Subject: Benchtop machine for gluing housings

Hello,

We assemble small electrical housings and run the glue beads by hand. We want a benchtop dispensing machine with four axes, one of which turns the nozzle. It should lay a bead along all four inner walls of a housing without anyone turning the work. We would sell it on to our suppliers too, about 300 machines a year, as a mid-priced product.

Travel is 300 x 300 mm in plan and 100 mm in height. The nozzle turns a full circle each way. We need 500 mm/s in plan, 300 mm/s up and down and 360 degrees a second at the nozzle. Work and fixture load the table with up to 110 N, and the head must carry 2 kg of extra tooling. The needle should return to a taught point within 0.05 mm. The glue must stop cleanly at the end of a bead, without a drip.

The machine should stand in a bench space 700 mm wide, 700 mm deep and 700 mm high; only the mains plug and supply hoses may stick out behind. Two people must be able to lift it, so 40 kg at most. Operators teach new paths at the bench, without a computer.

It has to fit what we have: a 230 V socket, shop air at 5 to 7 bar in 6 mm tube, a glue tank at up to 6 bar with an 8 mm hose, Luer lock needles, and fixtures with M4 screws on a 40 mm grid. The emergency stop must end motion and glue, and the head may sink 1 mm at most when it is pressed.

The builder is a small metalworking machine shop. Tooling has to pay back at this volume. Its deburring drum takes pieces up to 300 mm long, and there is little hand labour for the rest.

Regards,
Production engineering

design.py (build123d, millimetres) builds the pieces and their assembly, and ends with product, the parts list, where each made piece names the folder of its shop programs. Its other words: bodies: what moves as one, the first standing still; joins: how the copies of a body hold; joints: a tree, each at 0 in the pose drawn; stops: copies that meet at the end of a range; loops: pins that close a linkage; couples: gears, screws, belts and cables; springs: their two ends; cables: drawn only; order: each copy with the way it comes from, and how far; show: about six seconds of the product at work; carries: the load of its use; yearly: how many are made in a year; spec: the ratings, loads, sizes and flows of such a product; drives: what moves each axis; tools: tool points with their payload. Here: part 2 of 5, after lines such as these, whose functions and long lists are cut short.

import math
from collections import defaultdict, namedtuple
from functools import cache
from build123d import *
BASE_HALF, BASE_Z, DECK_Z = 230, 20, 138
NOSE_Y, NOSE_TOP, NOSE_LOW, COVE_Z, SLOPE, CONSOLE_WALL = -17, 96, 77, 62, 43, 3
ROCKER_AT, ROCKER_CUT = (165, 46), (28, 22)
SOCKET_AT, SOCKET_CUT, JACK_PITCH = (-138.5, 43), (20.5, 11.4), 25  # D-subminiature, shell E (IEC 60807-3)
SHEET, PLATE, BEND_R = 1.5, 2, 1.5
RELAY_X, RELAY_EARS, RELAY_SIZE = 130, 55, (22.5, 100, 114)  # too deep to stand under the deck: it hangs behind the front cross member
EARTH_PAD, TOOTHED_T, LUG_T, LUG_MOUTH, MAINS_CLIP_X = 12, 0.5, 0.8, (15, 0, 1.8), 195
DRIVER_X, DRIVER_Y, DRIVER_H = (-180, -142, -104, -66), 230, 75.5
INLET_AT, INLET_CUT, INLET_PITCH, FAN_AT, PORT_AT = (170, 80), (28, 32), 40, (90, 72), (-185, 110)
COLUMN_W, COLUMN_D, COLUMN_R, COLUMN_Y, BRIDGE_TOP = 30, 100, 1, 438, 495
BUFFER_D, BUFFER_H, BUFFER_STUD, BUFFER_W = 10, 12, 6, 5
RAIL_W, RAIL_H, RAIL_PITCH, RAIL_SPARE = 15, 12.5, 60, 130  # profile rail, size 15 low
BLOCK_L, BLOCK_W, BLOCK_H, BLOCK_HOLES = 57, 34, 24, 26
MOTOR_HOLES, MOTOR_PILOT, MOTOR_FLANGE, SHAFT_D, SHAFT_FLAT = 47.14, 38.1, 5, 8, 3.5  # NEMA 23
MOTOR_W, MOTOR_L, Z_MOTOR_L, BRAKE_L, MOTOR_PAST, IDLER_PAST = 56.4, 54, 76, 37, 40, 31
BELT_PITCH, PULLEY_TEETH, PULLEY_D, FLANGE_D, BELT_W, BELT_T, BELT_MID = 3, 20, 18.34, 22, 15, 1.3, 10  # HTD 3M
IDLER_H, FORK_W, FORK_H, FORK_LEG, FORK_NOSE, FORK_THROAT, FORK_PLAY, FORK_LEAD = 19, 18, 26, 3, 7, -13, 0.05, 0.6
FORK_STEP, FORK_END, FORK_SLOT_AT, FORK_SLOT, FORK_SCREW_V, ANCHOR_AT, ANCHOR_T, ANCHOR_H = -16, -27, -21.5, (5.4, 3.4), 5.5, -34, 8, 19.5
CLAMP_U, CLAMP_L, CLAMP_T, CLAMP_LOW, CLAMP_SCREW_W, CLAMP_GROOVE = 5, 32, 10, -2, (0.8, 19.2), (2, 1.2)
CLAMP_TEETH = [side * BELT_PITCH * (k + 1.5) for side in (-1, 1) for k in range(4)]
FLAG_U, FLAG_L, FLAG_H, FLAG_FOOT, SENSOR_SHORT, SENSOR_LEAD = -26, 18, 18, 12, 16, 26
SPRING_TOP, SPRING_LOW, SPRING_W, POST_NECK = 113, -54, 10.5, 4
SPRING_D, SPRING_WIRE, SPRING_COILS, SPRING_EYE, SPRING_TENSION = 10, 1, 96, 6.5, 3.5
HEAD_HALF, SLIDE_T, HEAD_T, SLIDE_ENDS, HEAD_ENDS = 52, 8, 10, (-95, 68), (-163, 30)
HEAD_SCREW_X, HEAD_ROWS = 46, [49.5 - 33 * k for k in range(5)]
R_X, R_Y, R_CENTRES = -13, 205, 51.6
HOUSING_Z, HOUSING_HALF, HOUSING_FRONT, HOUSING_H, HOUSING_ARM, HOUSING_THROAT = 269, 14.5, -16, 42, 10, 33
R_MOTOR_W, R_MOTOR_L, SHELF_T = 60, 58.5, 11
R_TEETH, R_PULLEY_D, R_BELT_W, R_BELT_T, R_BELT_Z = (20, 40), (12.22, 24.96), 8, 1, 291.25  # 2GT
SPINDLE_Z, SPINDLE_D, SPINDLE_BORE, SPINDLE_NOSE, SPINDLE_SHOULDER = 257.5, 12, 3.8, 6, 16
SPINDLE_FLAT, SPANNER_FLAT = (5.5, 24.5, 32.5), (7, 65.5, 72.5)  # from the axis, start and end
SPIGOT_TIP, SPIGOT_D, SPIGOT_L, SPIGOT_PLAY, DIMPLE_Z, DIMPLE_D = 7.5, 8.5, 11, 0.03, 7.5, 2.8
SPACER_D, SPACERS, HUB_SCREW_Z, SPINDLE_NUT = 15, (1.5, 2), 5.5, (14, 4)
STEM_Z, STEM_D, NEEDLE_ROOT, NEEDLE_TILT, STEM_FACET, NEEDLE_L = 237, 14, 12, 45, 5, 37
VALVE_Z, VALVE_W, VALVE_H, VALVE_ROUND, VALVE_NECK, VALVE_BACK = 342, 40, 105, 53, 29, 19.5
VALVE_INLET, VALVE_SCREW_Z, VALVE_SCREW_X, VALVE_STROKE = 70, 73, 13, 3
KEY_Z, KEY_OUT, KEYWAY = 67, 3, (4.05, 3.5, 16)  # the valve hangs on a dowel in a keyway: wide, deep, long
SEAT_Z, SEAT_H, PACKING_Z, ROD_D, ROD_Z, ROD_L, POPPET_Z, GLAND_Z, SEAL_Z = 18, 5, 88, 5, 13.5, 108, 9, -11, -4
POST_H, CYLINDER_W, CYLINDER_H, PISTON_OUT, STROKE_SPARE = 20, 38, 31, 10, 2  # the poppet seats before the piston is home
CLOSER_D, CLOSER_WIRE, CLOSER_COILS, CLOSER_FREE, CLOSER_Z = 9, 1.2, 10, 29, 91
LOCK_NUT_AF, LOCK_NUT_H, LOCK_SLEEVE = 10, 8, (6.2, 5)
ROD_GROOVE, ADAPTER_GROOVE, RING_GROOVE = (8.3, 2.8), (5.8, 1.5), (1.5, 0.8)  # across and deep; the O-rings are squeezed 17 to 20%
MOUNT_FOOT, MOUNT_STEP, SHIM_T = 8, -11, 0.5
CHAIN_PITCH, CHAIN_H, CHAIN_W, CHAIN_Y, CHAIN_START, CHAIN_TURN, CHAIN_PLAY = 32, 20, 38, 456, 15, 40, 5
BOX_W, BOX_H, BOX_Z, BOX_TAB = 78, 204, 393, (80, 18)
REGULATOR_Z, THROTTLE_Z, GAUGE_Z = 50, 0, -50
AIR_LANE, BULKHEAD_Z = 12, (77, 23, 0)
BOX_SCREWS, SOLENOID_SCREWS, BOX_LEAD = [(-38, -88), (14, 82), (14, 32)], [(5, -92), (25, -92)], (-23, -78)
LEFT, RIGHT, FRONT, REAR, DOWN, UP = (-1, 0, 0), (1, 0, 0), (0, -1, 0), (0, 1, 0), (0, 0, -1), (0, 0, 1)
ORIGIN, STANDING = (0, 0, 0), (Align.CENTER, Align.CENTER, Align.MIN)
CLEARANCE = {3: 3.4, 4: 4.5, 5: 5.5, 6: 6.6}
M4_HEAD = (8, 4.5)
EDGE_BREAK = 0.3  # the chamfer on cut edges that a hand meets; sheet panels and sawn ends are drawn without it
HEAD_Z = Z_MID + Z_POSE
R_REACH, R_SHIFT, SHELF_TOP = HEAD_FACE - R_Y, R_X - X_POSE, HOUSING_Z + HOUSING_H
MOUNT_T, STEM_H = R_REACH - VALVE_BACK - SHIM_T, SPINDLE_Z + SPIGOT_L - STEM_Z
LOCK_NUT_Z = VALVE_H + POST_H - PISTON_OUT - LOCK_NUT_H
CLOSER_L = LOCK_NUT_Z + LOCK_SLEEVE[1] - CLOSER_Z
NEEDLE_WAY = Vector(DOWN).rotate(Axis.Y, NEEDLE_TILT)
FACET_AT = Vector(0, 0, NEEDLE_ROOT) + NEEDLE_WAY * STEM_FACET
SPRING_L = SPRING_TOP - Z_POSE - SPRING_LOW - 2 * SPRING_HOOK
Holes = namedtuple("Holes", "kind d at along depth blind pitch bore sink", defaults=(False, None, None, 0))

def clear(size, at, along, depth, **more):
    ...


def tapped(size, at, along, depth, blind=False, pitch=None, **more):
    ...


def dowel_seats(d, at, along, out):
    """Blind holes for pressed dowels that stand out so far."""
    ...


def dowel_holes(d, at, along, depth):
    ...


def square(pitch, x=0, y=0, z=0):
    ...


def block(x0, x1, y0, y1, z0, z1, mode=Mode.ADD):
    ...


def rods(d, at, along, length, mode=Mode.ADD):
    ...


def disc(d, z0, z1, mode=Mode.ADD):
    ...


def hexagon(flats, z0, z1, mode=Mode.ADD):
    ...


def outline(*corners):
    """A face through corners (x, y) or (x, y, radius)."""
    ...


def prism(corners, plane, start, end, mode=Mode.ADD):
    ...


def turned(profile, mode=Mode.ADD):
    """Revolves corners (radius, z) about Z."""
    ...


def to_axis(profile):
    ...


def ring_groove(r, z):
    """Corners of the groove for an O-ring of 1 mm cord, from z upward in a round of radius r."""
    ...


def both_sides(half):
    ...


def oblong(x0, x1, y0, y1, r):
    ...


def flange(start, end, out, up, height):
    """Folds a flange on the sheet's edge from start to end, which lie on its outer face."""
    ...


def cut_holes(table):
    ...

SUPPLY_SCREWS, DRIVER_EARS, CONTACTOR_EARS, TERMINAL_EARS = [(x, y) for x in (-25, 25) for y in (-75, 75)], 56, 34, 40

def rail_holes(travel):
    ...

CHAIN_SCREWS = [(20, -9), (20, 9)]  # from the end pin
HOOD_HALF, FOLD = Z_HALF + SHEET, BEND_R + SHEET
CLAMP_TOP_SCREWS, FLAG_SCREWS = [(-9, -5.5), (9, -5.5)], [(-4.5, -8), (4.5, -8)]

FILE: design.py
ANCHOR_HOLES = {"floor": clear(3, [(0, s * FORK_SCREW_V, ANCHOR_H) for s in (-1, 1)], DOWN, ANCHOR_H),
                "tension": clear(4, [(-ANCHOR_T / 2, 0, FORK_H / 2)], RIGHT, ANCHOR_T)}


@cache
def make_tension_anchor():
    with BuildPart() as anchor:
        with BuildSketch():
            RectangleRounded(ANCHOR_T, FORK_W, 1)
        extrude(amount=ANCHOR_H)
        cut_holes(ANCHOR_HOLES)
    return anchor.part


CLAMP_HOLES = {"plate": tapped(3, [(0, 0, w) for w in CLAMP_SCREW_W], FRONT, CLAMP_T),
               "saddle": tapped(4, [(u, v, BLOCK_H) for u, v in CLAMP_TOP_SCREWS], DOWN, 8, True)}
CLAMP_PLATE_HOLES = {"screw": clear(3, [(0, w, PLATE) for w in CLAMP_SCREW_W], DOWN, PLATE)}


@cache
def make_belt_clamp():
    """Each end of the belt lies in four of the grooves."""
    with BuildPart() as clamp:
        prism(oblong(-CLAMP_L / 2, CLAMP_L / 2, CLAMP_LOW, BLOCK_H, 0.5), Plane.XZ, 0, CLAMP_T)
        with Locations(*[(u, 0, BELT_MID) for u in CLAMP_TEETH]):
            Box(CLAMP_GROOVE[0], 2 * CLAMP_GROOVE[1], 2 * BLOCK_H, mode=Mode.SUBTRACT)
        cut_holes(CLAMP_HOLES)
    return clamp.part


@cache
def make_clamp_plate():
    with BuildPart() as plate:
        prism(oblong(-CLAMP_L / 2, CLAMP_L / 2, CLAMP_LOW, 2 * BELT_MID - CLAMP_LOW, 2), Plane.XY, 0, PLATE)
        cut_holes(CLAMP_PLATE_HOLES)
    return plate.part


FLAG_HOLES = {"screw": clear(3, [(u, v, -SHEET) for u, v in FLAG_SCREWS], UP, SHEET)}


@cache
def make_home_flag():
    root = SHEET / 2 - FOLD
    with BuildPart() as flag:
        block(-FLAG_L / 2, FLAG_L / 2, -FLAG_FOOT, root, -SHEET, 0)
        flange((-FLAG_L / 2, root, 0), (FLAG_L / 2, root, 0), REAR, DOWN, FLAG_H)
        cut_holes(FLAG_HOLES)
    return flag.part


POST_STUD = [(1.5, -6), (2, -5.5), (2, -1.5), (1.5, -1.5), (1.5, 0)]
POST_SHANK = [(2.5, 0), (2.5, 8), (POST_NECK / 2, 8), (POST_NECK / 2, 19), (3, 19), (3, 21.2), (2.7, 21.5)]
DRIVER_SLOT = 1  # wide and deep


@cache
def make_spring_post():
    with BuildPart() as post:
        turned(to_axis(POST_STUD + POST_SHANK))
        with Locations((0, 0, POST_SHANK[-1][1])):
            Box(10, DRIVER_SLOT, 2 * DRIVER_SLOT, mode=Mode.SUBTRACT)
    return post.part


@cache
def make_balance_spring():
    with BuildPart() as spring:
        disc(SPRING_D, 0, SPRING_L)
        disc(SPRING_D - 2 * SPRING_WIRE, 0, SPRING_L, Mode.SUBTRACT)
    return spring.part


# ---------------------------------------------------------------- head
def head_screws(rows, z):
    return [(s * HEAD_SCREW_X, y, z) for s in (-1, 1) for y in rows]


HOUSING_SCREWS, HOUSING_DOWELS = [(x, z) for x in (-9, 9) for z in (16, 36)], [(0, 16), (0, 36)]
SHELF_SCREWS, SHELF_SLOT = (-15, 15), 3  # the slots tension the belt
MOUNT_SCREWS, MOUNT_Y = [(-16, -21), (0, -21), (0, 17)], VALVE_Z + VALVE_SCREW_Z - HEAD_Z
MOUNT_DOWELS = [(-12, 18), (12, -5)]
R_LEAD_AT, MOTOR_CLIP_Y, SENSOR_CLIP_AT = (-6, -145), -103, (-43, -108)
SLIDE_HOLES = {"top": clear(4, head_screws(HEAD_ROWS[:1], SLIDE_T), DOWN, SLIDE_T, bore=M4_HEAD),
               "head plate": clear(4, head_screws(HEAD_ROWS[1:4], SLIDE_T), DOWN, SLIDE_T),
               "spare": tapped(4, head_screws(HEAD_ROWS[4:], SLIDE_T), DOWN, SLIDE_T)}
HEAD_PLAN = oblong(-HEAD_HALF, HEAD_HALF, *HEAD_ENDS, 1)
HEAD_HOLES = {"saddle": clear(4, head_screws(HEAD_ROWS[1:4], HEAD_T), DOWN, HEAD_T, bore=M4_HEAD),
              "spare": clear(4, head_screws(HEAD_ROWS[4:], HEAD_T), DOWN, HEAD_T, bore=M4_HEAD),
              "valve mount": tapped(4, [(R_SHIFT + x, MOUNT_Y + y, HEAD_T) for x, y in MOUNT_SCREWS], DOWN, HEAD_T),
              "mount dowel": dowel_holes(4, [(R_SHIFT + x, MOUNT_Y + y, HEAD_T) for x, y in MOUNT_DOWELS], DOWN, HEAD_T),
              "sensor lead": Holes("drill", 9.5, [(*R_LEAD_AT, HEAD_T)], DOWN, HEAD_T),
              "motor clip": tapped(3, [(-HEAD_HALF, MOTOR_CLIP_Y, HEAD_T / 2)], RIGHT, 6, True),
              "sensor clip": tapped(3, [(*SENSOR_CLIP_AT, 0)], UP, 6, True),
              "housing": clear(4, [(R_SHIFT + x, HOUSING_Z - HEAD_Z + z, 0) for x, z in HOUSING_SCREWS], UP, HEAD_T, bore=M4_HEAD),
              "dowel": dowel_holes(4, [(R_SHIFT + x, HOUSING_Z - HEAD_Z + z, 0) for x, z in HOUSING_DOWELS], UP, HEAD_T)}
SHELF_SLOTS = [(R_SHIFT - R_CENTRES + x, SHELF_TOP - SHELF_T / 2 - HEAD_Z) for x in SHELF_SCREWS]


@cache
def make_slide_plate():
    with BuildPart() as plate:
        prism(oblong(-HEAD_HALF, HEAD_HALF, *SLIDE_ENDS, 2), Plane.XY, 0, SLIDE_T)
        cut_holes(SLIDE_HOLES)
    return plate.part


@cache
def make_head_plate():
    with BuildPart() as plate:
        prism(HEAD_PLAN, Plane.XY, 0, HEAD_T)
        chamfer(plate.edges().filter_by(Plane.XY), EDGE_BREAK)
        for width, depth in ((CLEARANCE[4], HEAD_T), M4_HEAD):
            with BuildSketch(), Locations(*SHELF_SLOTS):
                SlotCenterToCenter(SHELF_SLOT, width)
            extrude(amount=depth, mode=Mode.SUBTRACT)
        cut_holes(HEAD_HOLES)
    return plate.part


SHELF_HOLES = {"motor": tapped(4, square(MOTOR_HOLES, z=SHELF_T), DOWN, SHELF_T),
               "motor pilot": Holes("mill", MOTOR_PILOT + 0.1, [(0, 0, SHELF_T)], DOWN, SHELF_T, sink=MOTOR_PILOT + 0.9),
               "head plate": tapped(4, [(x, R_REACH, SHELF_T / 2) for x in SHELF_SCREWS], FRONT, 12, True)}


@cache
def make_motor_shelf():
    with BuildPart() as shelf:
        prism(oblong(-R_MOTOR_W / 2, R_MOTOR_W / 2, -R_MOTOR_W / 2, R_REACH, 1), Plane.XY, 0, SHELF_T)
        cut_holes(SHELF_HOLES)
    return shelf.part


# Bearings 6901, 12 x 24 x 6: the lower stands on a shoulder, the upper under a circlip. Nylon-tipped screws keep their rings from creeping.
BEARING_Z, BEARING_SCREW_Z = (4, 33.5), (6.5, 38)
CIRCLIP_Z, CIRCLIP_GROOVE = BEARING_Z[1] + 6, (25.2, 1.3)  # DIN 472
HOUSING_HOLES = {"stem": Holes("mill", 21, [(0, 0, BEARING_Z[0])], DOWN, BEARING_Z[0]),
                 "bearing": Holes("mill", 24, [(0, 0, HOUSING_H)], DOWN, HOUSING_H - BEARING_Z[0], sink=24.8),
                 "set screw": tapped(4, [(0, HOUSING_FRONT, z) for z in BEARING_SCREW_Z], REAR, 5),
                 "sensor": tapped(3, [(s * 8.5, HOUSING_THROAT, HOUSING_ARM + SPACERS[0] + HUB_SCREW_Z) for s in (-1, 1)], REAR, 5, True),
                 "head plate": tapped(4, [(x, R_REACH, z) for x, z in HOUSING_SCREWS], FRONT, 8, True),
                 "dowel": dowel_seats(4, [(x, R_REACH, z) for x, z in HOUSING_DOWELS], FRONT, 6)}


@cache
def make_bearing_housing():
    with BuildPart() as housing:
        prism(both_sides([(HOUSING_HALF, HOUSING_FRONT, 3), (HOUSING_HALF, R_REACH, 0.5)]), Plane.XY, 0, HOUSING_H)
        block(-HOUSING_HALF, HOUSING_HALF, HOUSING_FRONT, HOUSING_THROAT, HOUSING_ARM, HOUSING_H - HOUSING_ARM, Mode.SUBTRACT)
        disc(CIRCLIP_GROOVE[0], CIRCLIP_Z, CIRCLIP_Z + CIRCLIP_GROOVE[1], Mode.SUBTRACT)
        cut_holes(HOUSING_HOLES)
    return housing.part


# From below: the stem's spigot, sealed at its tip; M12 x 1 for the nut that clamps rings, spacers and pulley; their seat; the shoulder;
# and the ground land, which runs on 2.5 past the seal's lip
TIP_R, SPIGOT_R, STEM_RING_Z = (SPIGOT_TIP - SPIGOT_PLAY) / 2, (SPIGOT_D - SPIGOT_PLAY) / 2, 1.2
SHOULDER_Z, THREAD_END = HOUSING_Z + CIRCLIP_Z - SPINDLE_Z, HOUSING_Z + BEARING_Z[0] - SPINDLE_Z
SPINDLE_TIP = [(TIP_R - 0.4, 0), (TIP_R, 0.4)]
SPINDLE_SPIGOT = [(TIP_R, 4), (SPIGOT_R, 4.9), (SPIGOT_R, SPIGOT_L), (5.3, SPIGOT_L), (SPINDLE_D / 2, SPIGOT_L + 0.7)]
SPINDLE_RELIEF = [(SPINDLE_D / 2, THREAD_END), (5.3, THREAD_END), (5.3, THREAD_END + 1.5), (SPINDLE_D / 2, THREAD_END + 1.5)]
SPINDLE_SEAT = [(SPINDLE_D / 2, SHOULDER_Z), (7.25, SHOULDER_Z), (7.25, SHOULDER_Z + 2), (SPINDLE_SHOULDER / 2, SHOULDER_Z + 2)]
SPINDLE_LAND = [(SPINDLE_SHOULDER / 2, 72), (7.5, 72.5), (SPINDLE_NOSE / 2, 72.5), (SPINDLE_NOSE / 2, 86.5), (2.6, 87.5)]


@cache
def make_spindle():
    with BuildPart() as spindle:
        turned(to_axis(SPINDLE_TIP + ring_groove(TIP_R, STEM_RING_Z) + SPINDLE_SPIGOT + SPINDLE_RELIEF + SPINDLE_SEAT + SPINDLE_LAND))
        disc(SPINDLE_BORE, 0, SPINDLE_LAND[-1][1], Mode.SUBTRACT)
        for side, (x, start, end) in ((1, SPINDLE_FLAT), (1, SPANNER_FLAT), (-1, SPANNER_FLAT)):
            block(side * x, side * SPINDLE_D, -SPINDLE_D, SPINDLE_D, start, end, Mode.SUBTRACT)
        with Locations(Plane((SPIGOT_R, 0, DIMPLE_Z), z_dir=LEFT)):  # in line with the pulley's flat: it clocks the needle to the home pin
            Cone(DIMPLE_D / 2, 0, DIMPLE_D / 2, align=STANDING, mode=Mode.SUBTRACT)
    return spindle.part


@cache
def make_spindle_nut():  # its round face bears on the inner ring alone
    flats, height = SPINDLE_NUT
    with BuildPart() as nut:
        hexagon(flats, 0, height - 0.5)
        disc(flats - 0.1, 0, height)
        disc(SPINDLE_D, 0, height, Mode.SUBTRACT)
    return nut.part


@cache
def make_sleeve(bore, outside, length):
    with BuildPart() as sleeve:
        disc(outside, 0, length)
        disc(bore, 0, length, Mode.SUBTRACT)
    return sleeve.part


def make_spacer(length):
    return make_sleeve(SPINDLE_D + 0.1, SPACER_D, length)


def make_cylinder_post():
    return make_sleeve(CLEARANCE[4], 9, POST_H)


STEM_SOCKET = [(SPIGOT_D / 2 + 0.3, STEM_H), (SPIGOT_D / 2, STEM_H - 0.3), (SPIGOT_D / 2, STEM_H - 6.5), (SPIGOT_TIP / 2, STEM_H - 7.5),
               (SPIGOT_TIP / 2, STEM_H - SPIGOT_L - 0.1)]
STEM_HOLES = {"set screw": tapped(3, [(STEM_D / 2, 0, SPINDLE_Z + DIMPLE_Z - STEM_Z)], LEFT, 3.5),
              "passage": Holes("drill", SPINDLE_BORE, [(0, 0, STEM_H)], DOWN, STEM_H - NEEDLE_ROOT, True),
              "adapter": tapped(5, [FACET_AT], -NEEDLE_WAY, 8, True, 0.5, bore=ADAPTER_GROOVE)}


@cache
def make_nozzle_stem():
    with BuildPart() as stem:
        disc(STEM_D, 0, STEM_H)
        turned(to_axis(STEM_SOCKET), Mode.SUBTRACT)
        split(bisect_by=Plane(FACET_AT, z_dir=NEEDLE_WAY), keep=Keep.BOTTOM)
        cut_holes(STEM_HOLES)
    return stem.part


# M5 x 0.5 spigot, M9 x 0.75 for the collar, 6% Luer cone (ISO 80369-7)
ADAPTER_PROFILE = [(2.1, -7), (2.5, -6.6), (2.5, -1.5), (2.1, -1.5), (2.1, 0), (4, 0), (4.5, 0.5), (4.5, 10.5), (4, 11), (2.225, 11), (2, 18.5)]
ADAPTER_BORE, COLLAR_Z, COLLAR_D, COLLAR_H, COLLAR_LIP, COLLAR_EYE, COLLAR_THREAD = 2.2, 2, 11, 14, 1.5, 6.9, 10.5


@cache
def make_luer_adapter():
    with BuildPart() as adapter:
        turned(to_axis(ADAPTER_PROFILE))
        disc(ADAPTER_BORE, ADAPTER_PROFILE[0][1], ADAPTER_PROFILE[-1][1], Mode.SUBTRACT)
    return adapter.part


@cache
def make_knurled_collar():
    with BuildPart() as collar:
        disc(COLLAR_D, 0, COLLAR_H)
        chamfer(collar.edges().filter_by(GeomType.CIRCLE), 0.3)
        disc(9, 0, COLLAR_THREAD, Mode.SUBTRACT)
        disc(8.25, 0, COLLAR_H - COLLAR_LIP, Mode.SUBTRACT)  # passes a Luer hub's 7.8 rim
        disc(COLLAR_EYE, 0, COLLAR_H, Mode.SUBTRACT)  # passes its barrel, 6.73 at most
    return collar.part


HOME_PIN_PROFILE = [(1.5, -5), (2, -4.5), (2, -1.5), (1.5, -1.5), (1.5, 0), (3, 0), (3, 3), (1.5, 3), (1.5, 12.2), (1.2, 12.5)]


@cache
def make_home_pin():
    with BuildPart() as pin:
        turned(to_axis(HOME_PIN_PROFILE))
    return pin.part


# ---------------------------------------------------------------- valve
MOUNT_HOLES = {"foot": clear(4, [(x, y, MOUNT_FOOT) for x, y in MOUNT_SCREWS[:2]], DOWN, MOUNT_FOOT),
               "top": clear(4, [(*MOUNT_SCREWS[2], MOUNT_T)], DOWN, MOUNT_T, bore=(M4_HEAD[0], MOUNT_T - MOUNT_FOOT)),
               "valve": tapped(4, [(s * VALVE_SCREW_X, 0, MOUNT_T) for s in (-1, 1)], DOWN, 12, True),
               "key": dowel_seats(4, [(0, KEY_Z - VALVE_SCREW_Z, MOUNT_T)], DOWN, KEY_OUT),
               "dowel": dowel_seats(4, [(x, y, 0) for x, y in MOUNT_DOWELS], UP, 6)}
MOUNT_OUTLINE = [(-20, -27, 1), (6, -27, 2), (18, MOUNT_STEP, 2), (18, 25, 2), (-20, 25, 2)]


@cache
def make_valve_mount():
    with BuildPart() as mount:
        prism(MOUNT_OUTLINE, Plane.XY, 0, MOUNT_T)
        block(-25, 25, -30, MOUNT_STEP, MOUNT_FOOT, MOUNT_T, Mode.SUBTRACT)
        cut_holes(MOUNT_HOLES)
    return mount.part


SHIM_HOLES = {"screw": clear(4, [(x, y, SHIM_T) for x, y in MOUNT_SCREWS + MOUNT_DOWELS], DOWN, SHIM_T)}


@cache
def make_valve_shim():  # chosen once, 0.2 to 0.8 thick, to bring the valve over the spindle; it stays under the mount
    with BuildPart() as shim:
        prism(MOUNT_OUTLINE, Plane.XY, 0, SHIM_T)
        cut_holes(SHIM_HOLES)
    return shim.part


VALVE_PROFILE = [(11.5, 0), (VALVE_NECK / 2, 11), (VALVE_NECK / 2, 52.5), (VALVE_ROUND / 2, 64.5), (VALVE_ROUND / 2, VALVE_H)]
VALVE_CHAMBER, VALVE_GUIDE, GLAND_THREAD, OUTLET_D, WEEP_Z = (8, 78), 5.2, 15, 13.5, 1.5
OUTLET_PROFILE = [(7, 0), (7, 13), (OUTLET_D / 2, 14), (OUTLET_D / 2, SEAT_Z + SEAT_H)]  # the O-rings pass the thread untouched
VALVE_BORES = {"gland": tapped(GLAND_THREAD, [ORIGIN], UP, 11, pitch=1),
               "chamber": Holes("drill", VALVE_CHAMBER[0], [ORIGIN], UP, VALVE_CHAMBER[1], True),
               "nut": tapped(14, [(0, 0, VALVE_H)], DOWN, 15, pitch=1),
               "packing": Holes("drill", 13, [(0, 0, VALVE_H)], DOWN, VALVE_H - PACKING_Z),
               "rod seal": Holes("drill", ROD_GROOVE[0], [(0, 0, PACKING_Z)], DOWN, ROD_GROOVE[1]),
               "guide": Holes("drill", VALVE_GUIDE, [(0, 0, VALVE_H)], DOWN, VALVE_H - VALVE_CHAMBER[1])}
POST_AT = [(s * VALVE_SCREW_X, s * VALVE_SCREW_X) for s in (-1, 1)]
VALVE_HOLES = {"inlet": tapped(9.73, [(0, -VALVE_W / 2, VALVE_INLET)], REAR, 9, True, 0.907),  # G1/8
               "passage": Holes("drill", 6, [(0, -VALVE_W / 2, VALVE_INLET)], REAR, VALVE_W / 2),
               "weep": Holes("drill", 2, [(VALVE_W / 2, 0, PACKING_Z + WEEP_Z)], LEFT, 14),
               "mount": clear(4, [(s * VALVE_SCREW_X, -VALVE_W / 2, VALVE_SCREW_Z) for s in (-1, 1)], REAR, VALVE_W, bore=M4_HEAD),
               "post": tapped(4, [(x, y, VALVE_H) for x, y in POST_AT], DOWN, 10.5, True)}


def keyway():
    width, _, length = KEYWAY
    return outline(*oblong(-width / 2, width / 2, KEY_Z - length, KEY_Z + 2, width / 2))


@cache
def make_valve_body():
    with BuildPart() as body:
        Box(VALVE_W, VALVE_W, VALVE_H, align=STANDING)
        turned(to_axis(VALVE_PROFILE), Mode.INTERSECT)
        turned(to_axis(OUTLET_PROFILE), Mode.SUBTRACT)
        block(-VALVE_W, VALVE_W, VALVE_BACK, VALVE_W, 0, VALVE_H, Mode.SUBTRACT)
        with BuildSketch(Plane.XZ.offset(-VALVE_BACK)):
            add(keyway())
        extrude(amount=KEYWAY[1], mode=Mode.SUBTRACT)
        cut_holes(VALVE_BORES | VALVE_HOLES)
    return body.part


SEAT_D, SEAT_BORE, SEAT_CONE, SEAT_RING_Z = OUTLET_D - 0.05, 6, 0.5, 1.75
GLAND_AF, GLAND_HEX, GLAND_H, GLAND_BORE, GLAND_EYE, GLAND_RING_Z, BUSH = 16, -GLAND_Z, SEAT_Z - GLAND_Z, 10, 6.5, 26, (8, 4)
GLAND_PROFILE = [(SEAT_D / 2, GLAND_HEX), (SEAT_D / 2, 13), (GLAND_THREAD / 2, 13), (GLAND_THREAD / 2, 19.3), (SEAT_D / 2, 20)]  # M15 x 1
GLAND_NOSE = [(SEAT_D / 2, GLAND_H - 0.3), (SEAT_D / 2 - 0.3, GLAND_H)]
GLAND_HOLES = {"weep": Holes("drill", 1.5, [(0, GLAND_AF / 2, BUSH[1] + WEEP_Z)], FRONT, 6),
               "bush": Holes("mill", BUSH[0], [ORIGIN], UP, BUSH[1], sink=BUSH[0] + 0.6)}


@cache
def make_swivel_gland():
    """Seats on the body and shuts the valve seat in. Its bush centres it on the spindle, just under the seal."""
    with BuildPart() as gland:
        hexagon(GLAND_AF, 0, GLAND_HEX)
        turned(to_axis(GLAND_PROFILE + ring_groove(SEAT_D / 2, GLAND_RING_Z) + GLAND_NOSE))
        turned(to_axis([(GLAND_EYE / 2, 0), (GLAND_EYE / 2, SEAL_Z - GLAND_Z), (GLAND_BORE / 2, SEAL_Z - GLAND_Z),
                        (GLAND_BORE / 2, GLAND_H - 0.8), (GLAND_BORE / 2 + 0.3, GLAND_H)]), Mode.SUBTRACT)
        cut_holes(GLAND_HOLES)
    return gland.part


SEAL_H, SLEEVE_BORE = 3.5, 8.5


def make_seal_sleeve():
    """Stands between the rotary seal and the seat, and keeps the seal down while the valve sucks back."""
    return make_sleeve(SLEEVE_BORE, GLAND_BORE - 0.1, SEAT_Z - SEAL_Z - SEAL_H - 0.2)


@cache
def make_valve_seat():
    with BuildPart() as seat:
        turned([(SEAT_BORE / 2 + SEAT_CONE, 0), (SEAT_D / 2, 0), *ring_groove(SEAT_D / 2, SEAT_RING_Z), (SEAT_D / 2, SEAT_H),
                (SEAT_BORE / 2, SEAT_H), (SEAT_BORE / 2, SEAT_CONE)])
    return seat.part


POPPET_PROFILE = [(3.75, 0), (3.75, 8.75), (2.5, 10)]
POPPET_HOLES = {"rod": tapped(3, [(0, 0, 10)], DOWN, 6.5, True)}


@cache
def make_poppet():
    with BuildPart() as poppet:
        turned(to_axis(POPPET_PROFILE))
        Box(10, DRIVER_SLOT, 2 * DRIVER_SLOT, mode=Mode.SUBTRACT)  # holds the rod while its nut goes on
        cut_holes(POPPET_HOLES)
    return poppet.part


# M3 and a shoulder for the poppet, a neck in the seat, the sealing land; then a shoulder and M4, which the O-ring passes untouched
ROD_SHOULDER = LOCK_NUT_Z - ROD_Z
ROD_FOOT = [(1.1, 0), (1.5, 0.4), (1.5, 4), (1.15, 4), (1.15, 5.5), (2, 5.5), (2, 14), (ROD_D / 2, 15)]
ROD_HEAD = [(1.5, ROD_L), (2, ROD_L - 0.5), (2, ROD_SHOULDER + 1.5), (1.5, ROD_SHOULDER + 1.5), (1.5, ROD_SHOULDER), (2.35, ROD_SHOULDER),
            (ROD_D / 2, ROD_SHOULDER - 0.6)]


@cache
def make_valve_rod():
    with BuildPart() as rod:
        turned(to_axis(ROD_FOOT + ROD_HEAD[::-1]))
    return rod.part


@cache
def make_rod_lock_nut():
    """Its sleeve finds the thread before its flange meets the free spring. It stops on the rod's shoulder, and the piston is locked against it."""
    with BuildPart() as nut:
        disc(LOCK_SLEEVE[0], 0, LOCK_SLEEVE[1])
        hexagon(LOCK_NUT_AF, LOCK_SLEEVE[1], LOCK_NUT_H)
        disc(4, 0, LOCK_NUT_H, Mode.SUBTRACT)
    return nut.part


NUT_AF, NUT_HEX, NUT_POCKET = 16, (17.5, 20.5), 9.6
NUT_PROFILE = [(5.5, 0), (5.8, 0.3), (5.8, 3), (7, 4.2), (7, 15.5), (6.3, 15.5), (6.3, NUT_HEX[0])]  # M14 x 1
NUT_HOLES = {"weep": Holes("drill", 1.5, [(0, NUT_PROFILE[1][0], WEEP_Z)], FRONT, 4)}


@cache
def make_packing_nut():
    """Its nose closes the rod seal's groove and drains what passes the seal; the closing spring stands in its pocket, clear of the glue."""
    with BuildPart() as nut:
        turned(to_axis(NUT_PROFILE))
        hexagon(NUT_AF, *NUT_HEX)
        disc(VALVE_GUIDE, 0, NUT_HEX[1], Mode.SUBTRACT)
        disc(NUT_POCKET, CLOSER_Z - PACKING_Z, NUT_HEX[1], Mode.SUBTRACT)
        cut_holes(NUT_HOLES)
    return nut.part


def make_closing_spring():
    return make_sleeve(CLOSER_D - 2 * CLOSER_WIRE, CLOSER_D, CLOSER_L)


# ---------------------------------------------------------------- air box
BOX_HALF, BOX_MID, LID_SCREWS = BOX_H / 2 - 2, BOX_W / 2, [(11.5, -28), (11.5, 28)]

BOX_HOLES = {"column": clear(4, [(SHEET, y, z) for y, z in BOX_SCREWS], LEFT, SHEET),
             "solenoid": clear(4, [(SHEET, y, z) for y, z in SOLENOID_SCREWS], LEFT, SHEET),
             "lead": Holes("mill", 21, [(SHEET, *BOX_LEAD)], LEFT, SHEET),
             "regulator": Holes("mill", 30.5, [(BOX_MID, -COLUMN_D / 2, REGULATOR_Z)], REAR, SHEET),
             "throttle": Holes("mill", 12.5, [(BOX_MID, -COLUMN_D / 2, THROTTLE_Z)], REAR, SHEET),
             "gauge": Holes("mill", 40.5, [(BOX_MID, -COLUMN_D / 2, GAUGE_Z)], REAR, SHEET),
             "bulkhead": Holes("mill", 12.5, [(BOX_MID + AIR_LANE, COLUMN_D / 2, z) for z in BULKHEAD_Z], FRONT, SHEET),
             "top": Holes("drill", 4.2, [(x, y, BOX_H / 2 - 2 * SHEET) for x, y in LID_SCREWS], UP, SHEET),
             "bottom": Holes("drill", 4.2, [(x, y, 2 * SHEET - BOX_H / 2) for x, y in LID_SCREWS], DOWN, SHEET)}
LID_HOLES = {"top": clear(3, [(x, y, BOX_H / 2) for x, y in LID_SCREWS], DOWN, SHEET),
             "bottom": clear(3, [(x, y, -BOX_H / 2) for x, y in LID_SCREWS], UP, SHEET)}


@cache
def make_air_box():
    y, z, tab = COLUMN_D / 2 - FOLD, BOX_H / 2 - SHEET - FOLD, BOX_TAB[0] / 2
    corner = [(tab, z), (tab, z - SHEET), (tab + 2, z - SHEET), (tab + 2, BOX_HALF), (y, BOX_HALF)]
    with BuildPart() as box:
        prism(both_sides(corner + [(a, -b) for a, b in reversed(corner)]), Plane.YZ, 0, SHEET)
        for s in (-1, 1):
            flange((0, s * y, -BOX_HALF), (0, s * y, BOX_HALF), (0, s, 0), RIGHT, BOX_W - 2)
            flange((0, -tab, s * z), (0, tab, s * z), (0, 0, s), RIGHT, BOX_TAB[1])
        cut_holes(BOX_HOLES)
    return box.part


@cache
def make_air_box_lid():
    y, z = COLUMN_D / 2, BOX_H / 2 - FOLD
    with BuildPart() as lid:
        block(BOX_W - SHEET, BOX_W, -y, y, -z, z)
        for s in (-1, 1):
            flange((BOX_W, -y, s * z), (BOX_W, y, s * z), (0, 0, s), LEFT, BOX_W - 1)
        cut_holes(LID_HOLES)
    return lid.part


# ---------------------------------------------------------------- standard parts
SCREW_STANDARDS = {"Cap": "ISO4762", "Button": "ISO7380", "Pan": "ISO7045", "Countersunk": "ISO10642", "Hexagon": "ISO4017", "Set": "ISO4026"}
SCREW_HEADS = {"Cap": {3: (5.5, 3, 2.5), 4: (7, 4, 3), 5: (8.5, 5, 4), 6: (10, 6, 5)},  # across, high, key
               "Button": {3: (5.7, 1.65, 2), 4: (7.6, 2.2, 2.5), 5: (9.5, 2.75, 3)},
               "Pan": {3: (5.6, 2.4, 3), 4: (8, 3.1, 4.4)},
               "Countersunk": {5: (11.2, 3.1, 3)},
               "Hexagon": {4: (7, 2.8, 7)},
               "Set": {3: (3, 0, 1.5), 4: (4, 0, 2)}}


@cache
def make_screw(kind, d, length):
    across, high, key = SCREW_HEADS[kind][d]
    r, rim = d / 2, across / 2
    head = {"Cap": [(r, 0), (rim, 0), (rim, 0.9 * high), (0.9 * rim, high)],
            "Button": [(r, 0), (rim, 0), (rim, high, 0.85 * high)],
            "Pan": [(r, 0), (rim, 0), (rim, high, 0.55 * high)],
            "Countersunk": [(r, -high), (rim, 0)],
            "Hexagon": [(r, high)],
            "Set": [(r, 0)]}[kind]
    top = head[-1][1]
    with BuildPart() as screw:
        turned(to_axis([(0.77 * r, -length), (r, 0.12 * d - length), *head]))
        if kind == "Pan":
            with Locations((0, 0, top)), PolarLocations(0, 2, angular_range=180):
                Box(key, 0.2 * d, high, mode=Mode.SUBTRACT)
        elif kind == "Hexagon":
            hexagon(key, 0, high)
        else:
            hexagon(key, top - 0.55 * key, top, Mode.SUBTRACT)
    return screw.part


CONE_SCREW_L, CONE_SCREW_TIP = 4, 0.35


@cache
def make_cone_screw():
    with BuildPart() as screw:
        turned(to_axis([(CONE_SCREW_TIP, -CONE_SCREW_L), (1.5, 1.5 - CONE_SCREW_TIP - CONE_SCREW_L), (1.5, 0)]))
        hexagon(1.5, -1.2, 0, Mode.SUBTRACT)
    return screw.part


@cache
def make_circlip():
    with BuildPart() as clip:
        with BuildSketch():
            Circle(CIRCLIP_GROOVE[0] / 2)
            with Locations((0, 0.5)):
                Circle(10.5, mode=Mode.SUBTRACT)
            Rectangle(7, 15, align=(Align.CENTER, Align.MIN), mode=Mode.SUBTRACT)
            with Locations((-4.5, 9), (4.5, 9)):
                Circle(1.8)
                Circle(1, mode=Mode.SUBTRACT)
        extrude(amount=1.2)
    return clip.part


@cache
def make_buffer():
    r = BUFFER_D / 2
    with BuildPart() as buffer:
        turned(to_axis([(1.5, -BUFFER_STUD), (2, 0.5 - BUFFER_STUD), (2, 0), (r, 0), (r, BUFFER_H, 1)]))
    return buffer.part


@cache
def make_nut(d, flats, height):
    with BuildPart() as nut:
        hexagon(flats, 0, height)
        disc(d, 0, height, Mode.SUBTRACT)
    return nut.part


@cache
def make_clinch_nut(d, shank, across, height):
    with BuildPart() as nut:
        turned([(d / 2, -0.9), (shank / 2, -0.9), (shank / 2, 0), (across / 2, 0), (across / 2, height), (d / 2, height)])
    return nut.part


@cache
def make_pin(d, length):
    with BuildPart() as pin:
        disc(d, 0, length)
        chamfer(pin.edges().filter_by(GeomType.CIRCLE), d / 10)
    return pin.part


@cache
def make_foot():
    with BuildPart() as foot:
        turned([(6, 0), (14, 0, 1.5), (22, BASE_Z), (2.75, BASE_Z), (2.75, 10), (6, 10)])
    return foot.part


@cache
def make_grommet(hole, wall, tail=1.5):
    r = hole / 2
    with BuildPart() as grommet:
        turned([(r - 1.5, 1.5, 0.7), (r + 2, 1.5, 0.7), (r + 2, 0), (r, 0), (r, -wall), (r + 1, -wall), (r, -wall - tail), (r - 1.5, -wall - tail, 0.7)])
    return grommet.part


@cache
def make_o_ring(bore, cord):
    with BuildPart() as ring:
        Torus((bore + cord) / 2, cord / 2)
    return ring.part


@cache
def make_earth_lug():
    with BuildPart() as lug:
        disc(8, 0, LUG_T)
        block(0, 10, -1.5, 1.5, 0, LUG_T)
        rods(3.4, [LUG_MOUTH], LEFT, 7)
        disc(4.3, 0, LUG_T, Mode.SUBTRACT)
    return lug.part


CLIP_T, CLIP_REACH = 1, 8


@cache
def make_cable_clip(d):
    with BuildPart() as clip:
        block(-4, CLIP_REACH + d / 2, -4, 4, 0, CLIP_T)
        for across, mode in ((d + 1.8 * CLIP_T, Mode.ADD), (d, Mode.SUBTRACT)):
            rods(across - 0.1, [(CLIP_REACH, -4, CLIP_T + d / 2)], REAR, 8, mode)
        disc(CLEARANCE[3], 0, CLIP_T, Mode.SUBTRACT)
    return clip.part


@cache
def make_tube_clip():
    with BuildPart() as clip:
        Box(10, 12, CLIP_T, align=STANDING)
        prism(both_sides([(4, 0), (4, CLIP_T + 5, 1)]), Plane.YZ, -4, 4)
        rods(6, [(-4, 0, CLIP_T + 3.05)], RIGHT, 8, Mode.SUBTRACT)
    return clip.part


# ---------------------------------------------------------------- bought drive parts
def rail_screws(travel):
    return clear(4, [(u, 0, RAIL_H) for u in rail_holes(travel)], DOWN, RAIL_H, bore=(7.5, 5.3))


def rail_outline(play=0):
    v = RAIL_W / 2 + play
    return both_sides([(v - 0.5, 0), (v, 0.5), (v, 5 + play), (v - 1.5, 6.5 + play), (v - 1.5, 8 - play), (v, 9.5 - play), (v, RAIL_H + play, 1)])


@cache
def make_rail(travel):
    with BuildPart() as rail:
        prism(rail_outline(), Plane.YZ, -(travel + RAIL_SPARE) / 2, (travel + RAIL_SPARE) / 2)
        cut_holes({"screw": rail_screws(travel)})
    return rail.part


GUIDE_BLOCK_HOLES = {"saddle": tapped(4, square(BLOCK_HOLES, z=BLOCK_H), DOWN, 6, True)}


@cache
def make_guide_block():
    with BuildPart() as guide:
        block(-20, 20, -BLOCK_W / 2, BLOCK_W / 2, 4.5, BLOCK_H)
        block(-BLOCK_L / 2, BLOCK_L / 2, 0.5 - BLOCK_W / 2, BLOCK_W / 2 - 0.5, 4.5, BLOCK_H - 1)  # ball returns and wipers
        prism(rail_outline(0.05), Plane.YZ, -BLOCK_L, BLOCK_L, Mode.SUBTRACT)
        cut_holes(GUIDE_BLOCK_HOLES)
    return guide.part


MOTOR_PLUG, BRAKE_PLUG, SENSOR_PLUG = (12.3, 5.7, 5), (7.3, 5.7, 5), (6, 3.4, 3)  # wide, high, and as far in the socket as out of it


@cache
def make_plug(size):
    """One corner is cut off as its key, and a barb holds it in."""
    x, y, deep = size[0] / 2, size[1] / 2, size[2]
    with BuildPart() as plug:
        prism([(-x, -y), (x, -y), (x, y - 1), (x - 1, y), (-x, y)], Plane.XY, -deep, deep)
        prism([(y, -2.5), (y + 0.35, -1), (y, -1)], Plane.YZ, -1, 1)
    return plug.part


MOTOR_SCREWS = clear(4, square(MOTOR_HOLES, z=-MOTOR_FLANGE), UP, MOTOR_FLANGE)
AXIS_OUTLET, R_OUTLET = (6, 17, 10), (10, 24, 18)
AXIS_MOTOR, Z_MOTOR, R_MOTOR = (MOTOR_W, MOTOR_L, AXIS_OUTLET), (MOTOR_W, Z_MOTOR_L, AXIS_OUTLET), (R_MOTOR_W, R_MOTOR_L, R_OUTLET)
BRAKE_SOCKET, SENSOR_SOCKET = Plane((-9, 10, -BRAKE_L), x_dir=RIGHT, z_dir=DOWN), Plane((-15, 0, 2.5), x_dir=FRONT, z_dir=LEFT)


def motor_socket(width, length, outlet):
    if outlet == R_OUTLET:
        return Plane((-width / 2 - outlet[0] / 2, -outlet[1] / 2, outlet[2] / 2 - length), x_dir=UP, z_dir=FRONT)
    return Plane((-width / 2 - outlet[0], 0, outlet[2] / 2 - length), x_dir=REAR, z_dir=LEFT)


@cache
def make_stepper(width, length, outlet):
    """End bells, lamination stack, pilot, and the outlet (stand-out, width, height) with the lead's socket."""
    socket = motor_socket(width, length, outlet) * make_plug(MOTOR_PLUG)
    with BuildPart() as motor:
        for z0, z1, size in ((-11, 0, width), (10 - length, -11, width - 1.6), (-length, 10 - length, width)):
            with BuildSketch(Plane.XY.offset(z0)):
                RectangleRounded(size, size, 3)
            extrude(amount=z1 - z0)
        with BuildSketch(Plane.XY.offset(-MOTOR_FLANGE)), GridLocations(MOTOR_HOLES + 11, MOTOR_HOLES + 11, 2, 2):
            RectangleRounded(20, 20, 4.5)
        extrude(amount=-length, mode=Mode.SUBTRACT)
        disc(MOTOR_PILOT, 0, 1.6)
        side, top = -width / 2, outlet[2] - length
        prism([(side + 1, -length), (side - outlet[0], -length, 1.5), (side - outlet[0], top, 1), (side + 1, top)], Plane.XZ, -outlet[1] / 2, outlet[1] / 2)
        if outlet == R_OUTLET:
            prism([(side + 1, top), (side - 3, top), (side - 3, top + 10, 2), (side + 1, top + 10)], Plane.XZ, -outlet[1] / 2, outlet[1] / 2)
        add(socket, mode=Mode.SUBTRACT)
        disc(SHAFT_D + 0.1, 3 - length, 2, Mode.SUBTRACT)
        disc(31, 11 - length, -10, Mode.SUBTRACT)
        cut_holes({"screw": MOTOR_SCREWS})
    return motor.part


@cache
def make_rotor(shaft, length):
    with BuildPart() as rotor:
        turned(to_axis([(SHAFT_D / 2, 4 - length), (SHAFT_D / 2, 11.1 - length), (15, 11.1 - length), (15, -10.1), (SHAFT_D / 2, -10.1),
                        (SHAFT_D / 2, shaft - 0.4), (SHAFT_D / 2 - 0.4, shaft)]))
        block(SHAFT_FLAT, SHAFT_D, -SHAFT_D, SHAFT_D, 3, shaft, Mode.SUBTRACT)
    return rotor.part


@cache
def make_brake():
    socket = BRAKE_SOCKET * make_plug(BRAKE_PLUG)
    with BuildPart() as brake:
        disc(48, -BRAKE_L, 0)
        chamfer(brake.edges().sort_by(Axis.Z)[0], 2)
        add(socket, mode=Mode.SUBTRACT)
    return brake.part


def pulley_teeth(d, count, groove, z0, z1):
    with BuildSketch(Plane.XY.offset(z0)) as sketch:
        Circle(d / 2)
        with PolarLocations(d / 2 - 0.2, count):
            Circle(groove, mode=Mode.SUBTRACT)
    extrude(sketch.sketch, z1 - z0)


DRIVE_PULLEY_HOLES = {"set screw": tapped(4, [(9, 0, 3.5)], LEFT, 6)}
MOTOR_PULLEY_HOLES = {"set screw": tapped(3, [(8, 0, 13.5)], LEFT, 5)}
SPINDLE_PULLEY_HOLES = {"set screw": tapped(4, [(12, 0, HUB_SCREW_Z)], LEFT, 7), "home pin": tapped(4, [(0, 11.5, HUB_SCREW_Z)], FRONT, 6.5)}


@cache
def make_drive_pulley():
    with BuildPart() as pulley:
        disc(18, 0, 7)
        disc(FLANGE_D, 7, 8)
        pulley_teeth(PULLEY_D, PULLEY_TEETH, 0.95, 8, 25)
        disc(FLANGE_D, 25, 26)
        cut_holes(DRIVE_PULLEY_HOLES | {"bore": Holes("ream", SHAFT_D, [ORIGIN], UP, 26, sink=SHAFT_D + 0.8)})
    return pulley.part


IDLER_SLEEVE = (7.5, FORK_H - 2 * FORK_LEG)  # the inner rings of its two bearings, and the spacer between them


@cache
def make_idler():
    with BuildPart() as idler:
        disc(FLANGE_D, 0, 1)
        pulley_teeth(PULLEY_D, PULLEY_TEETH, 0.95, 1, IDLER_H - 1)
        disc(FLANGE_D, IDLER_H - 1, IDLER_H)
        disc(IDLER_SLEEVE[0] + 0.1, 0, IDLER_H, Mode.SUBTRACT)
    return idler.part


@cache
def make_motor_pulley():
    with BuildPart() as pulley:
        disc(16, 0, 1)
        pulley_teeth(R_PULLEY_D[0], R_TEETH[0], 0.56, 1, 9.5)
        disc(16, 9.5, 17)
        cut_holes(MOTOR_PULLEY_HOLES | {"bore": Holes("ream", SHAFT_D, [(0, 0, 17)], DOWN, 17, sink=SHAFT_D + 0.8)})
    return pulley.part


@cache
def make_spindle_pulley():
    with BuildPart() as pulley:
        disc(24, 0, 9.5)
        block(-6, 6, 11.5, 13, 0, 9.5, Mode.SUBTRACT)
        disc(28, 9.5, 10.5)
        pulley_teeth(R_PULLEY_D[1], R_TEETH[1], 0.56, 10.5, 19)
        disc(28, 19, 20)
        cut_holes(SPINDLE_PULLEY_HOLES | {"bore": Holes("ream", SPINDLE_D, [(0, 0, 20)], DOWN, 20, sink=SPINDLE_D + 0.8)})
    return pulley.part


@cache
def make_belt(centres, first_d, second_d, width, back):
    lean = math.degrees(math.asin((first_d - second_d) / 2 / centres))
    with BuildPart() as belt:
        with BuildSketch():
            for more, mode in ((back, Mode.ADD), (0, Mode.SUBTRACT)):
                a, b = first_d / 2 + more, second_d / 2 + more
                upper, lower, far = Vector(REAR).rotate(Axis.Z, -lean), Vector(FRONT).rotate(Axis.Z, lean), Vector(centres, 0)
                with BuildLine():
                    ThreePointArc(upper * a, (-a, 0), lower * a)
                    Line(lower * a, far + lower * b)
                    ThreePointArc(far + lower * b, (centres + b, 0), far + upper * b)
                    Line(far + upper * b, upper * a)
                make_face(mode=mode)
        extrude(amount=width)
    return belt.part


def make_axis_belt(travel):
    return make_belt(travel + MOTOR_PAST + IDLER_PAST, PULLEY_D, PULLEY_D, BELT_W, BELT_T)


SENSOR_SCREWS = clear(3, [(s * 8.5, 0, 4) for s in (-1, 1)], DOWN, 4)


@cache
def make_home_sensor():
    socket = SENSOR_SOCKET * make_plug(SENSOR_PLUG)
    with BuildPart() as sensor:
        Box(24, 13, 4, align=STANDING)
        Box(7, 13, 15.5, align=STANDING)
        block(-4, 4, -2.5, 2.5, 6.5, 16, Mode.SUBTRACT)
        block(SENSOR_SOCKET.origin.X, -11.5, -4, 4, 0, 5.2)
        add(socket, mode=Mode.SUBTRACT)
        cut_holes({"screw": SENSOR_SCREWS})
    return sensor.part


def chain_cheeks(eye, pin):
    """A link's side plates: the outer leaf has the eye at x = 0, the inner leaf the pin one pitch on."""
    r, pitch, out = CHAIN_H / 2, CHAIN_PITCH, CHAIN_W / 2
    block(r + 0.5 if eye else 0, pitch - r - 0.5 if pin else pitch, out - 4, out, -r, r)
    if eye:
        prism([(-r, -r, r), (pitch - r - 0.5, -r), (pitch - r - 0.5, 3), (pitch - 5, r), (-r, r, r)], Plane.XZ, -out, 1.9 - out)
        rods(6.2, [(0, out, 0)], FRONT, 2, Mode.SUBTRACT)
    if pin:
        prism([(r + 0.5, -r), (pitch + r, -r, r), (pitch + r, r, r), (5, r), (r + 0.5, 3)], Plane.XZ, 2.1 - out, 4 - out)
        rods(6, [(pitch, out, 0)], FRONT, 3)
    mirror(about=Plane.XZ)


@cache
def make_chain_link():
    with BuildPart() as link:
        chain_cheeks(True, True)
        with Locations(*[(CHAIN_PITCH / 2, 0, s * (CHAIN_H - 2.5) / 2) for s in (-1, 1)]):
            Box(11, CHAIN_W - 4, 2.5)
    return link.part


@cache
def make_chain_end(moving):
    side, first = (-1, 0) if moving else (1, CHAIN_H / 2 + 0.5)
    with BuildPart() as end:
        chain_cheeks(not moving, moving)
        block(first, first + 21.5, 2 - CHAIN_W / 2, CHAIN_W / 2 - 2, side * CHAIN_H / 2, side * (CHAIN_H / 2 - 2.5))
        rods(CLEARANCE[3], [(CHAIN_PITCH - x if moving else x, y, -CHAIN_H / 2) for x, y in CHAIN_SCREWS], UP, CHAIN_H, Mode.SUBTRACT)
    return end.part


# ---------------------------------------------------------------- bought air and glue parts
CYLINDER_HOLES = {"screw": clear(4, [(x, y, CYLINDER_H) for x, y in POST_AT], DOWN, CYLINDER_H, bore=(7.5, 5)),
                  "port": tapped(5, [(0, CYLINDER_W / 2, 25)], FRONT, 5)}


@cache
def make_air_cylinder():
    half = CYLINDER_W / 2
    with BuildPart() as cylinder:
        with BuildSketch() as section:
            Rectangle(CYLINDER_W, CYLINDER_W)
            chamfer(section.vertices(), 2)
            with PolarLocations(half, 4), Locations((0, -7), (0, 7)):
                SlotOverall(7, 3.5, mode=Mode.SUBTRACT)  # sensor grooves
        extrude(amount=CYLINDER_H)
        disc(20, -3, 0)
        disc(8.1, -3, 20, Mode.SUBTRACT)
        disc(20, 16 - VALVE_STROKE, 23 + STROKE_SPARE, Mode.SUBTRACT)
        disc(6, 23, 27, Mode.SUBTRACT)
        rods(3, [(0, 0, 25)], REAR, half, Mode.SUBTRACT)
        cut_holes(CYLINDER_HOLES)
    return cylinder.part


PISTON_HOLES = {"rod": tapped(4, [(0, 0, -PISTON_OUT)], UP, 9)}


@cache
def make_piston():
    with BuildPart() as piston:
        turned(to_axis([(4, -PISTON_OUT), (4, 16), (9.95, 16), (9.95, 23)]))
        for s in (-1, 1):
            block(-4, 4, s * 3, s * 4, -PISTON_OUT, 4 - PISTON_OUT, Mode.SUBTRACT)  # spanner flats
        cut_holes(PISTON_HOLES)
    return piston.part


@cache
def make_elbow(thread, stud, across, reach, tube):
    """Push-in elbow: the stud points to -z, the tube leaves along +y."""
    middle, bore = 4 + across / 2, min(tube, thread) - 2
    with BuildPart() as elbow:
        turned(to_axis([(thread / 2, -stud), (thread / 2, 0), (across / 2 - 1, 0), (across / 2 - 1, 3 + across, 3)]))
        hexagon(across - 1, 0, 3.5)
        rods(across - 3, [(0, 0, middle)], REAR, reach - 1)
        rods(across, [(0, reach / 2, middle)], REAR, reach / 2 - 3)
        rods(across, [(0, reach - 1.5, middle)], REAR, 1.5)
        disc(bore, -stud, middle + 1, Mode.SUBTRACT)
        rods(bore - 0.5, [(0, 0, middle)], REAR, reach, Mode.SUBTRACT)
        rods(tube, [(0, reach / 2 + 1, middle)], REAR, reach, Mode.SUBTRACT)
    return elbow.part


@cache
def make_needle():
    rim = COLLAR_Z + COLLAR_H - COLLAR_LIP
    with BuildPart() as needle:
        turned([(2.15, rim - 1), (3.9, rim - 1), (3.9, rim), (3, rim), (2.7, rim + 6.5), (0.8, NEEDLE_L), (0.45, NEEDLE_L), (1.94, rim + 6)])
    return needle.part


@cache
def make_regulator():
    with BuildPart() as regulator:
        turned(to_axis([(15, -SHEET), (15, 9), (14, 9), (13.5, 35, 2), (10.5, 35), (10, 34)]))
        with Locations((0, 0, 15)), PolarLocations(14.4, 12):
            Cylinder(1.5, 20, align=STANDING, mode=Mode.SUBTRACT)
        block(-20, 20, -20, 20, -40, -SHEET)
        block(-18, 18, 20, 33, -28, -14)  # inlet tee
        block(-6, 18, -33, -20, -28, -14)  # outlet elbow
        rods(10, [(-AIR_LANE, 27, -28), (AIR_LANE, 27, -28), (AIR_LANE, -27, -28), (0, 0, -38)], DOWN, 12)
    return regulator.part


@cache
def make_lock_ring():
    with BuildPart() as ring:
        turned([(15, 0), (19, 0), (19, 7, 1), (15, 7)])
        with PolarLocations(19.6, 6):
            Cylinder(1.2, 7, align=STANDING, mode=Mode.SUBTRACT)
    return ring.part


@cache
def make_throttle():
    with BuildPart() as throttle:
        turned(to_axis([(6, -SHEET), (6, 7), (2.5, 7), (2.5, 12), (5, 12), (5, 20, 1)]))
        with Locations((0, 0, 12)), PolarLocations(5.1, 18):
            Cylinder(0.5, 8, align=STANDING, mode=Mode.SUBTRACT)
        block(-18, 18, -8, 8, -18, -SHEET)
        rods(10, [(s * AIR_LANE, 0, -18) for s in (-1, 1)], DOWN, 9)
    return throttle.part


@cache
def make_gauge():
    with BuildPart() as gauge:
        turned(to_axis([(5, -35), (5, -24), (20, -24), (20, 0), (23, 0), (23, 5, 2), (19.5, 5), (19.5, 1), (1, 1), (1, 3.5)]))
    return gauge.part


@cache
def make_gauge_dial():
    with BuildPart() as dial:
        disc(38.9, 1, 2)
        disc(2.5, 1, 2, Mode.SUBTRACT)
        with Locations((0, 0, 2)), PolarLocations(16, 21, -45, 270, endpoint=True):
            Box(3.5, 0.5, 0.6, mode=Mode.SUBTRACT)
    return dial.part


@cache
def make_gauge_pointer():
    with BuildPart() as pointer:
        prism(both_sides([(1, -6), (0.3, 14)]), Plane.XY, 2.5, 3)
        disc(4.5, 2.1, 3.6)
        disc(2, 2, 4, Mode.SUBTRACT)
    return pointer.part


@cache
def make_gauge_window():
    with BuildPart() as window:
        disc(38.9, 3.8, 5)
    return window.part


@cache
def make_bulkhead():
    with BuildPart() as union:
        turned([(2, -18), (5, -18), (5, -12), (6, -12), (6, 15), (3, 15), (3, 0), (2, 0)])
        hexagon(15, 0, 4)
        disc(6, 0, 15, Mode.SUBTRACT)
    return union.part


SOLENOID_EARS = clear(4, [(5 + SHEET, y, z) for y, z in SOLENOID_SCREWS], LEFT, 5)
SOLENOID_PORTS = [(BOX_MID - AIR_LANE, y, -23) for y in (2, 27)]


@cache
def make_solenoid():
    with BuildPart() as solenoid:
        block(SHEET, 35, -6, 36, -60, -31)
        block(SHEET, 26, -2, 32, -86, -60)
        block(SHEET, 5 + SHEET, -1, 31, -96, -86)
        rods(10, SOLENOID_PORTS, DOWN, 8)
        cut_holes({"screw": SOLENOID_EARS})
    return solenoid.part


# ---------------------------------------------------------------- bought electrics
SUPPLY_HOLES = {"floor": tapped(4, [(x, y, 0) for x, y in SUPPLY_SCREWS], UP, 5.5)}
SUPPLY_POLES = dict(zip(("L", "N", "PE", "-1", "-2", "-3", "+1", "+2", "+3"), [38 - 9.5 * k for k in range(9)]))


def ears(width, reach, rim=5):
    """A unit's foot plate, with a screw hole at each end."""
    Box(width, 2 * (reach + rim), 3, align=STANDING)
    rods(CLEARANCE[4], [(0, s * reach, 0) for s in (-1, 1)], UP, 3, Mode.SUBTRACT)


@cache
def make_power_supply():
    with BuildPart() as supply:
        Box(115, 215, 30, align=STANDING)
        block(-56, 56, -108, -93, 18, 30, Mode.SUBTRACT)
        rods(6, [(x, -100, 18) for x in SUPPLY_POLES.values()], UP, 2)
        with Locations((0, -100, 18)), GridLocations(9.5, 0, 10, 1):
            Box(1.2, 14, 8, align=STANDING)
        with Locations((15, 55, 30)), PolarLocations(17, 10):
            Box(18, 4, 4, mode=Mode.SUBTRACT)
        cut_holes(SUPPLY_HOLES)
    return supply.part


@cache
def make_stepper_driver():
    with BuildPart() as driver:
        ears(26, DRIVER_EARS, 3)
        block(-13, 13, -50, 50, 3, DRIVER_H - 10)
        with Locations(*[(13, 0, z) for z in range(12, 60, 9)]):
            Box(12, 100, 5, mode=Mode.SUBTRACT)
        for y0, y1 in ((-44, -16), (2, 18), (22, 46)):  # plugs for signals, power and motor
            block(-5, 5, y0, y1, DRIVER_H - 10, DRIVER_H)
    return driver.part


@cache
def make_safety_relay():
    width, length, depth = RELAY_SIZE
    with BuildPart() as relay:
        ears(width, RELAY_EARS)
        block(-width / 2, width / 2, -length / 2, length / 2, 3, depth)
        rods(8, [(0, 0, depth)], DOWN, 1, Mode.SUBTRACT)  # the delay's dial
    return relay.part


@cache
def make_contactor():
    with BuildPart() as contactor:
        ears(45, CONTACTOR_EARS)
        block(-22.5, 22.5, -28.5, 28.5, 3, 40)
        block(-22.5, 22.5, -15, 15, 40, 57)
        with Locations((0, 0, 40)), GridLocations(12, 43, 4, 2):
            Box(1.2, 12, 5, align=STANDING)
    return contactor.part


@cache
def make_terminal_block():
    with BuildPart() as terminal:
        ears(22, TERMINAL_EARS)
        block(-11, 11, -33, 33, 3, 18)
        with Locations((0, 0, 18)), GridLocations(0, 12.8, 1, 6):
            Box(22, 1.5, 5, align=STANDING)
        block(-0.75, 0.75, -32, 32, 18, 23)
    return terminal.part


FAN_HOLES = {"screw": Holes("drill", 4.4, square(50), UP, 15)}
INLET_SCREWS = clear(3, [(s * INLET_PITCH / 2, 0, 3) for s in (-1, 1)], DOWN, 3)


@cache
def make_fan():
    with BuildPart() as fan:
        prism(oblong(-30, 30, -30, 30, 4), Plane.XY, 0, 15)
        disc(57, 0, 15, Mode.SUBTRACT)
        disc(25, 0, 14)
        with PolarLocations(20, 4):
            Box(19, 3, 2, align=STANDING)
        with Locations((0, 0, 8)), PolarLocations(19, 7):
            Box(16, 11, 1, rotation=(35, 0, 0))
        cut_holes(FAN_HOLES)
    return fan.part


@cache
def make_mains_inlet():
    with BuildPart() as inlet:
        prism(oblong(-24, 24, -18, 18, 3), Plane.XY, 0, 3)
        with BuildSketch():
            RectangleRounded(INLET_CUT[0] - 0.5, INLET_CUT[1] - 0.5, 2)
        extrude(amount=-45)
        prism(both_sides([(12, -3), (12, 8), (7, 13)]), Plane.XY, -13, 3, Mode.SUBTRACT)  # IEC 60320 C14
        with Locations((-7, 3, -13), (7, 3, -13), (0, 7, -13)):
            Box(2, 4, 13, align=STANDING)
        block(-11, 11, -14, -6, 3, 4)  # fuse drawer
        cut_holes({"screw": INLET_SCREWS})
    return inlet.part


@cache
def make_rocker():
    half = ROCKER_CUT[0] / 2
    with BuildPart() as rocker:
        prism(oblong(-15.75, 15.75, -12.75, 12.75, 1), Plane.XY, 0, 2)
        with BuildSketch():
            RectangleRounded(ROCKER_CUT[0] - 0.3, ROCKER_CUT[1] - 0.3, 2)
        extrude(amount=-20)
        prism(both_sides([(half + 0.4, -CONSOLE_WALL), (half - 0.5, -10)]), Plane.XZ, -4, 4)  # barbs
        block(-11, 11, -9, 9, -3, 2, Mode.SUBTRACT)
        with Locations((0, 0, -28)), GridLocations(12, 11, 2, 2):
            Box(3, 6.3, 8, align=STANDING)
    return rocker.part


@cache
def make_rocker_paddle():
    with BuildPart() as paddle:
        prism([(-10.7, -3), (10.7, -3), (10.7, 7, 0.8), (0, 3.5, 20), (-10.7, 3, 0.8)], Plane.XZ, -8.7, 8.7)
    return paddle.part


@cache
def make_button():
    with BuildPart() as button:
        turned(to_axis([(8.5, -28), (8.5, -15), (9.5, -15), (9.5, 0), (11, 0), (11, 0.6), (9.5, 2), (8, 2), (8, 1), (7.5, 1), (7.5, 2.2, 0.4)]))
        with Locations((-4, 0, -34), (4, 0, -34)):
            Box(1, 3, 6, align=STANDING)
    return button.part


@cache
def make_stop_switch():
    with BuildPart() as switch:
        turned(to_axis([(7.5, -28), (7.5, -13), (8, -13), (8, 0), (11.5, 0), (11.5, 3, 0.5)]))
        with Locations((0, 0, -34)), GridLocations(7, 4, 2, 3):
            Box(1, 3, 6, align=STANDING)
    return switch.part


@cache
def make_stop_mushroom():
    with BuildPart() as mushroom:
        turned(to_axis([(12, 3), (12, 11), (15, 11, 0.5), (15, 18, 2), (7, 19.5, 30)]))
    return mushroom.part


JACKS = [(s * JACK_PITCH / 2, 0) for s in (-1, 1)]


@cache
def make_d_socket():
    with BuildPart() as socket:
        prism(oblong(-15.5, 15.5, -6.3, 6.3, 1), Plane.XY, 0, 1)
        prism(oblong(-9.65, 9.65, -5.35, 5.35, 2), Plane.XY, -10, 0)
        prism(both_sides([(7.2, -4, 2), (8.6, 4, 2)]), Plane.XY, 1, 6)
        rods(3.2, [(x, y, 0) for x, y in JACKS], UP, 1, Mode.SUBTRACT)
    return socket.part
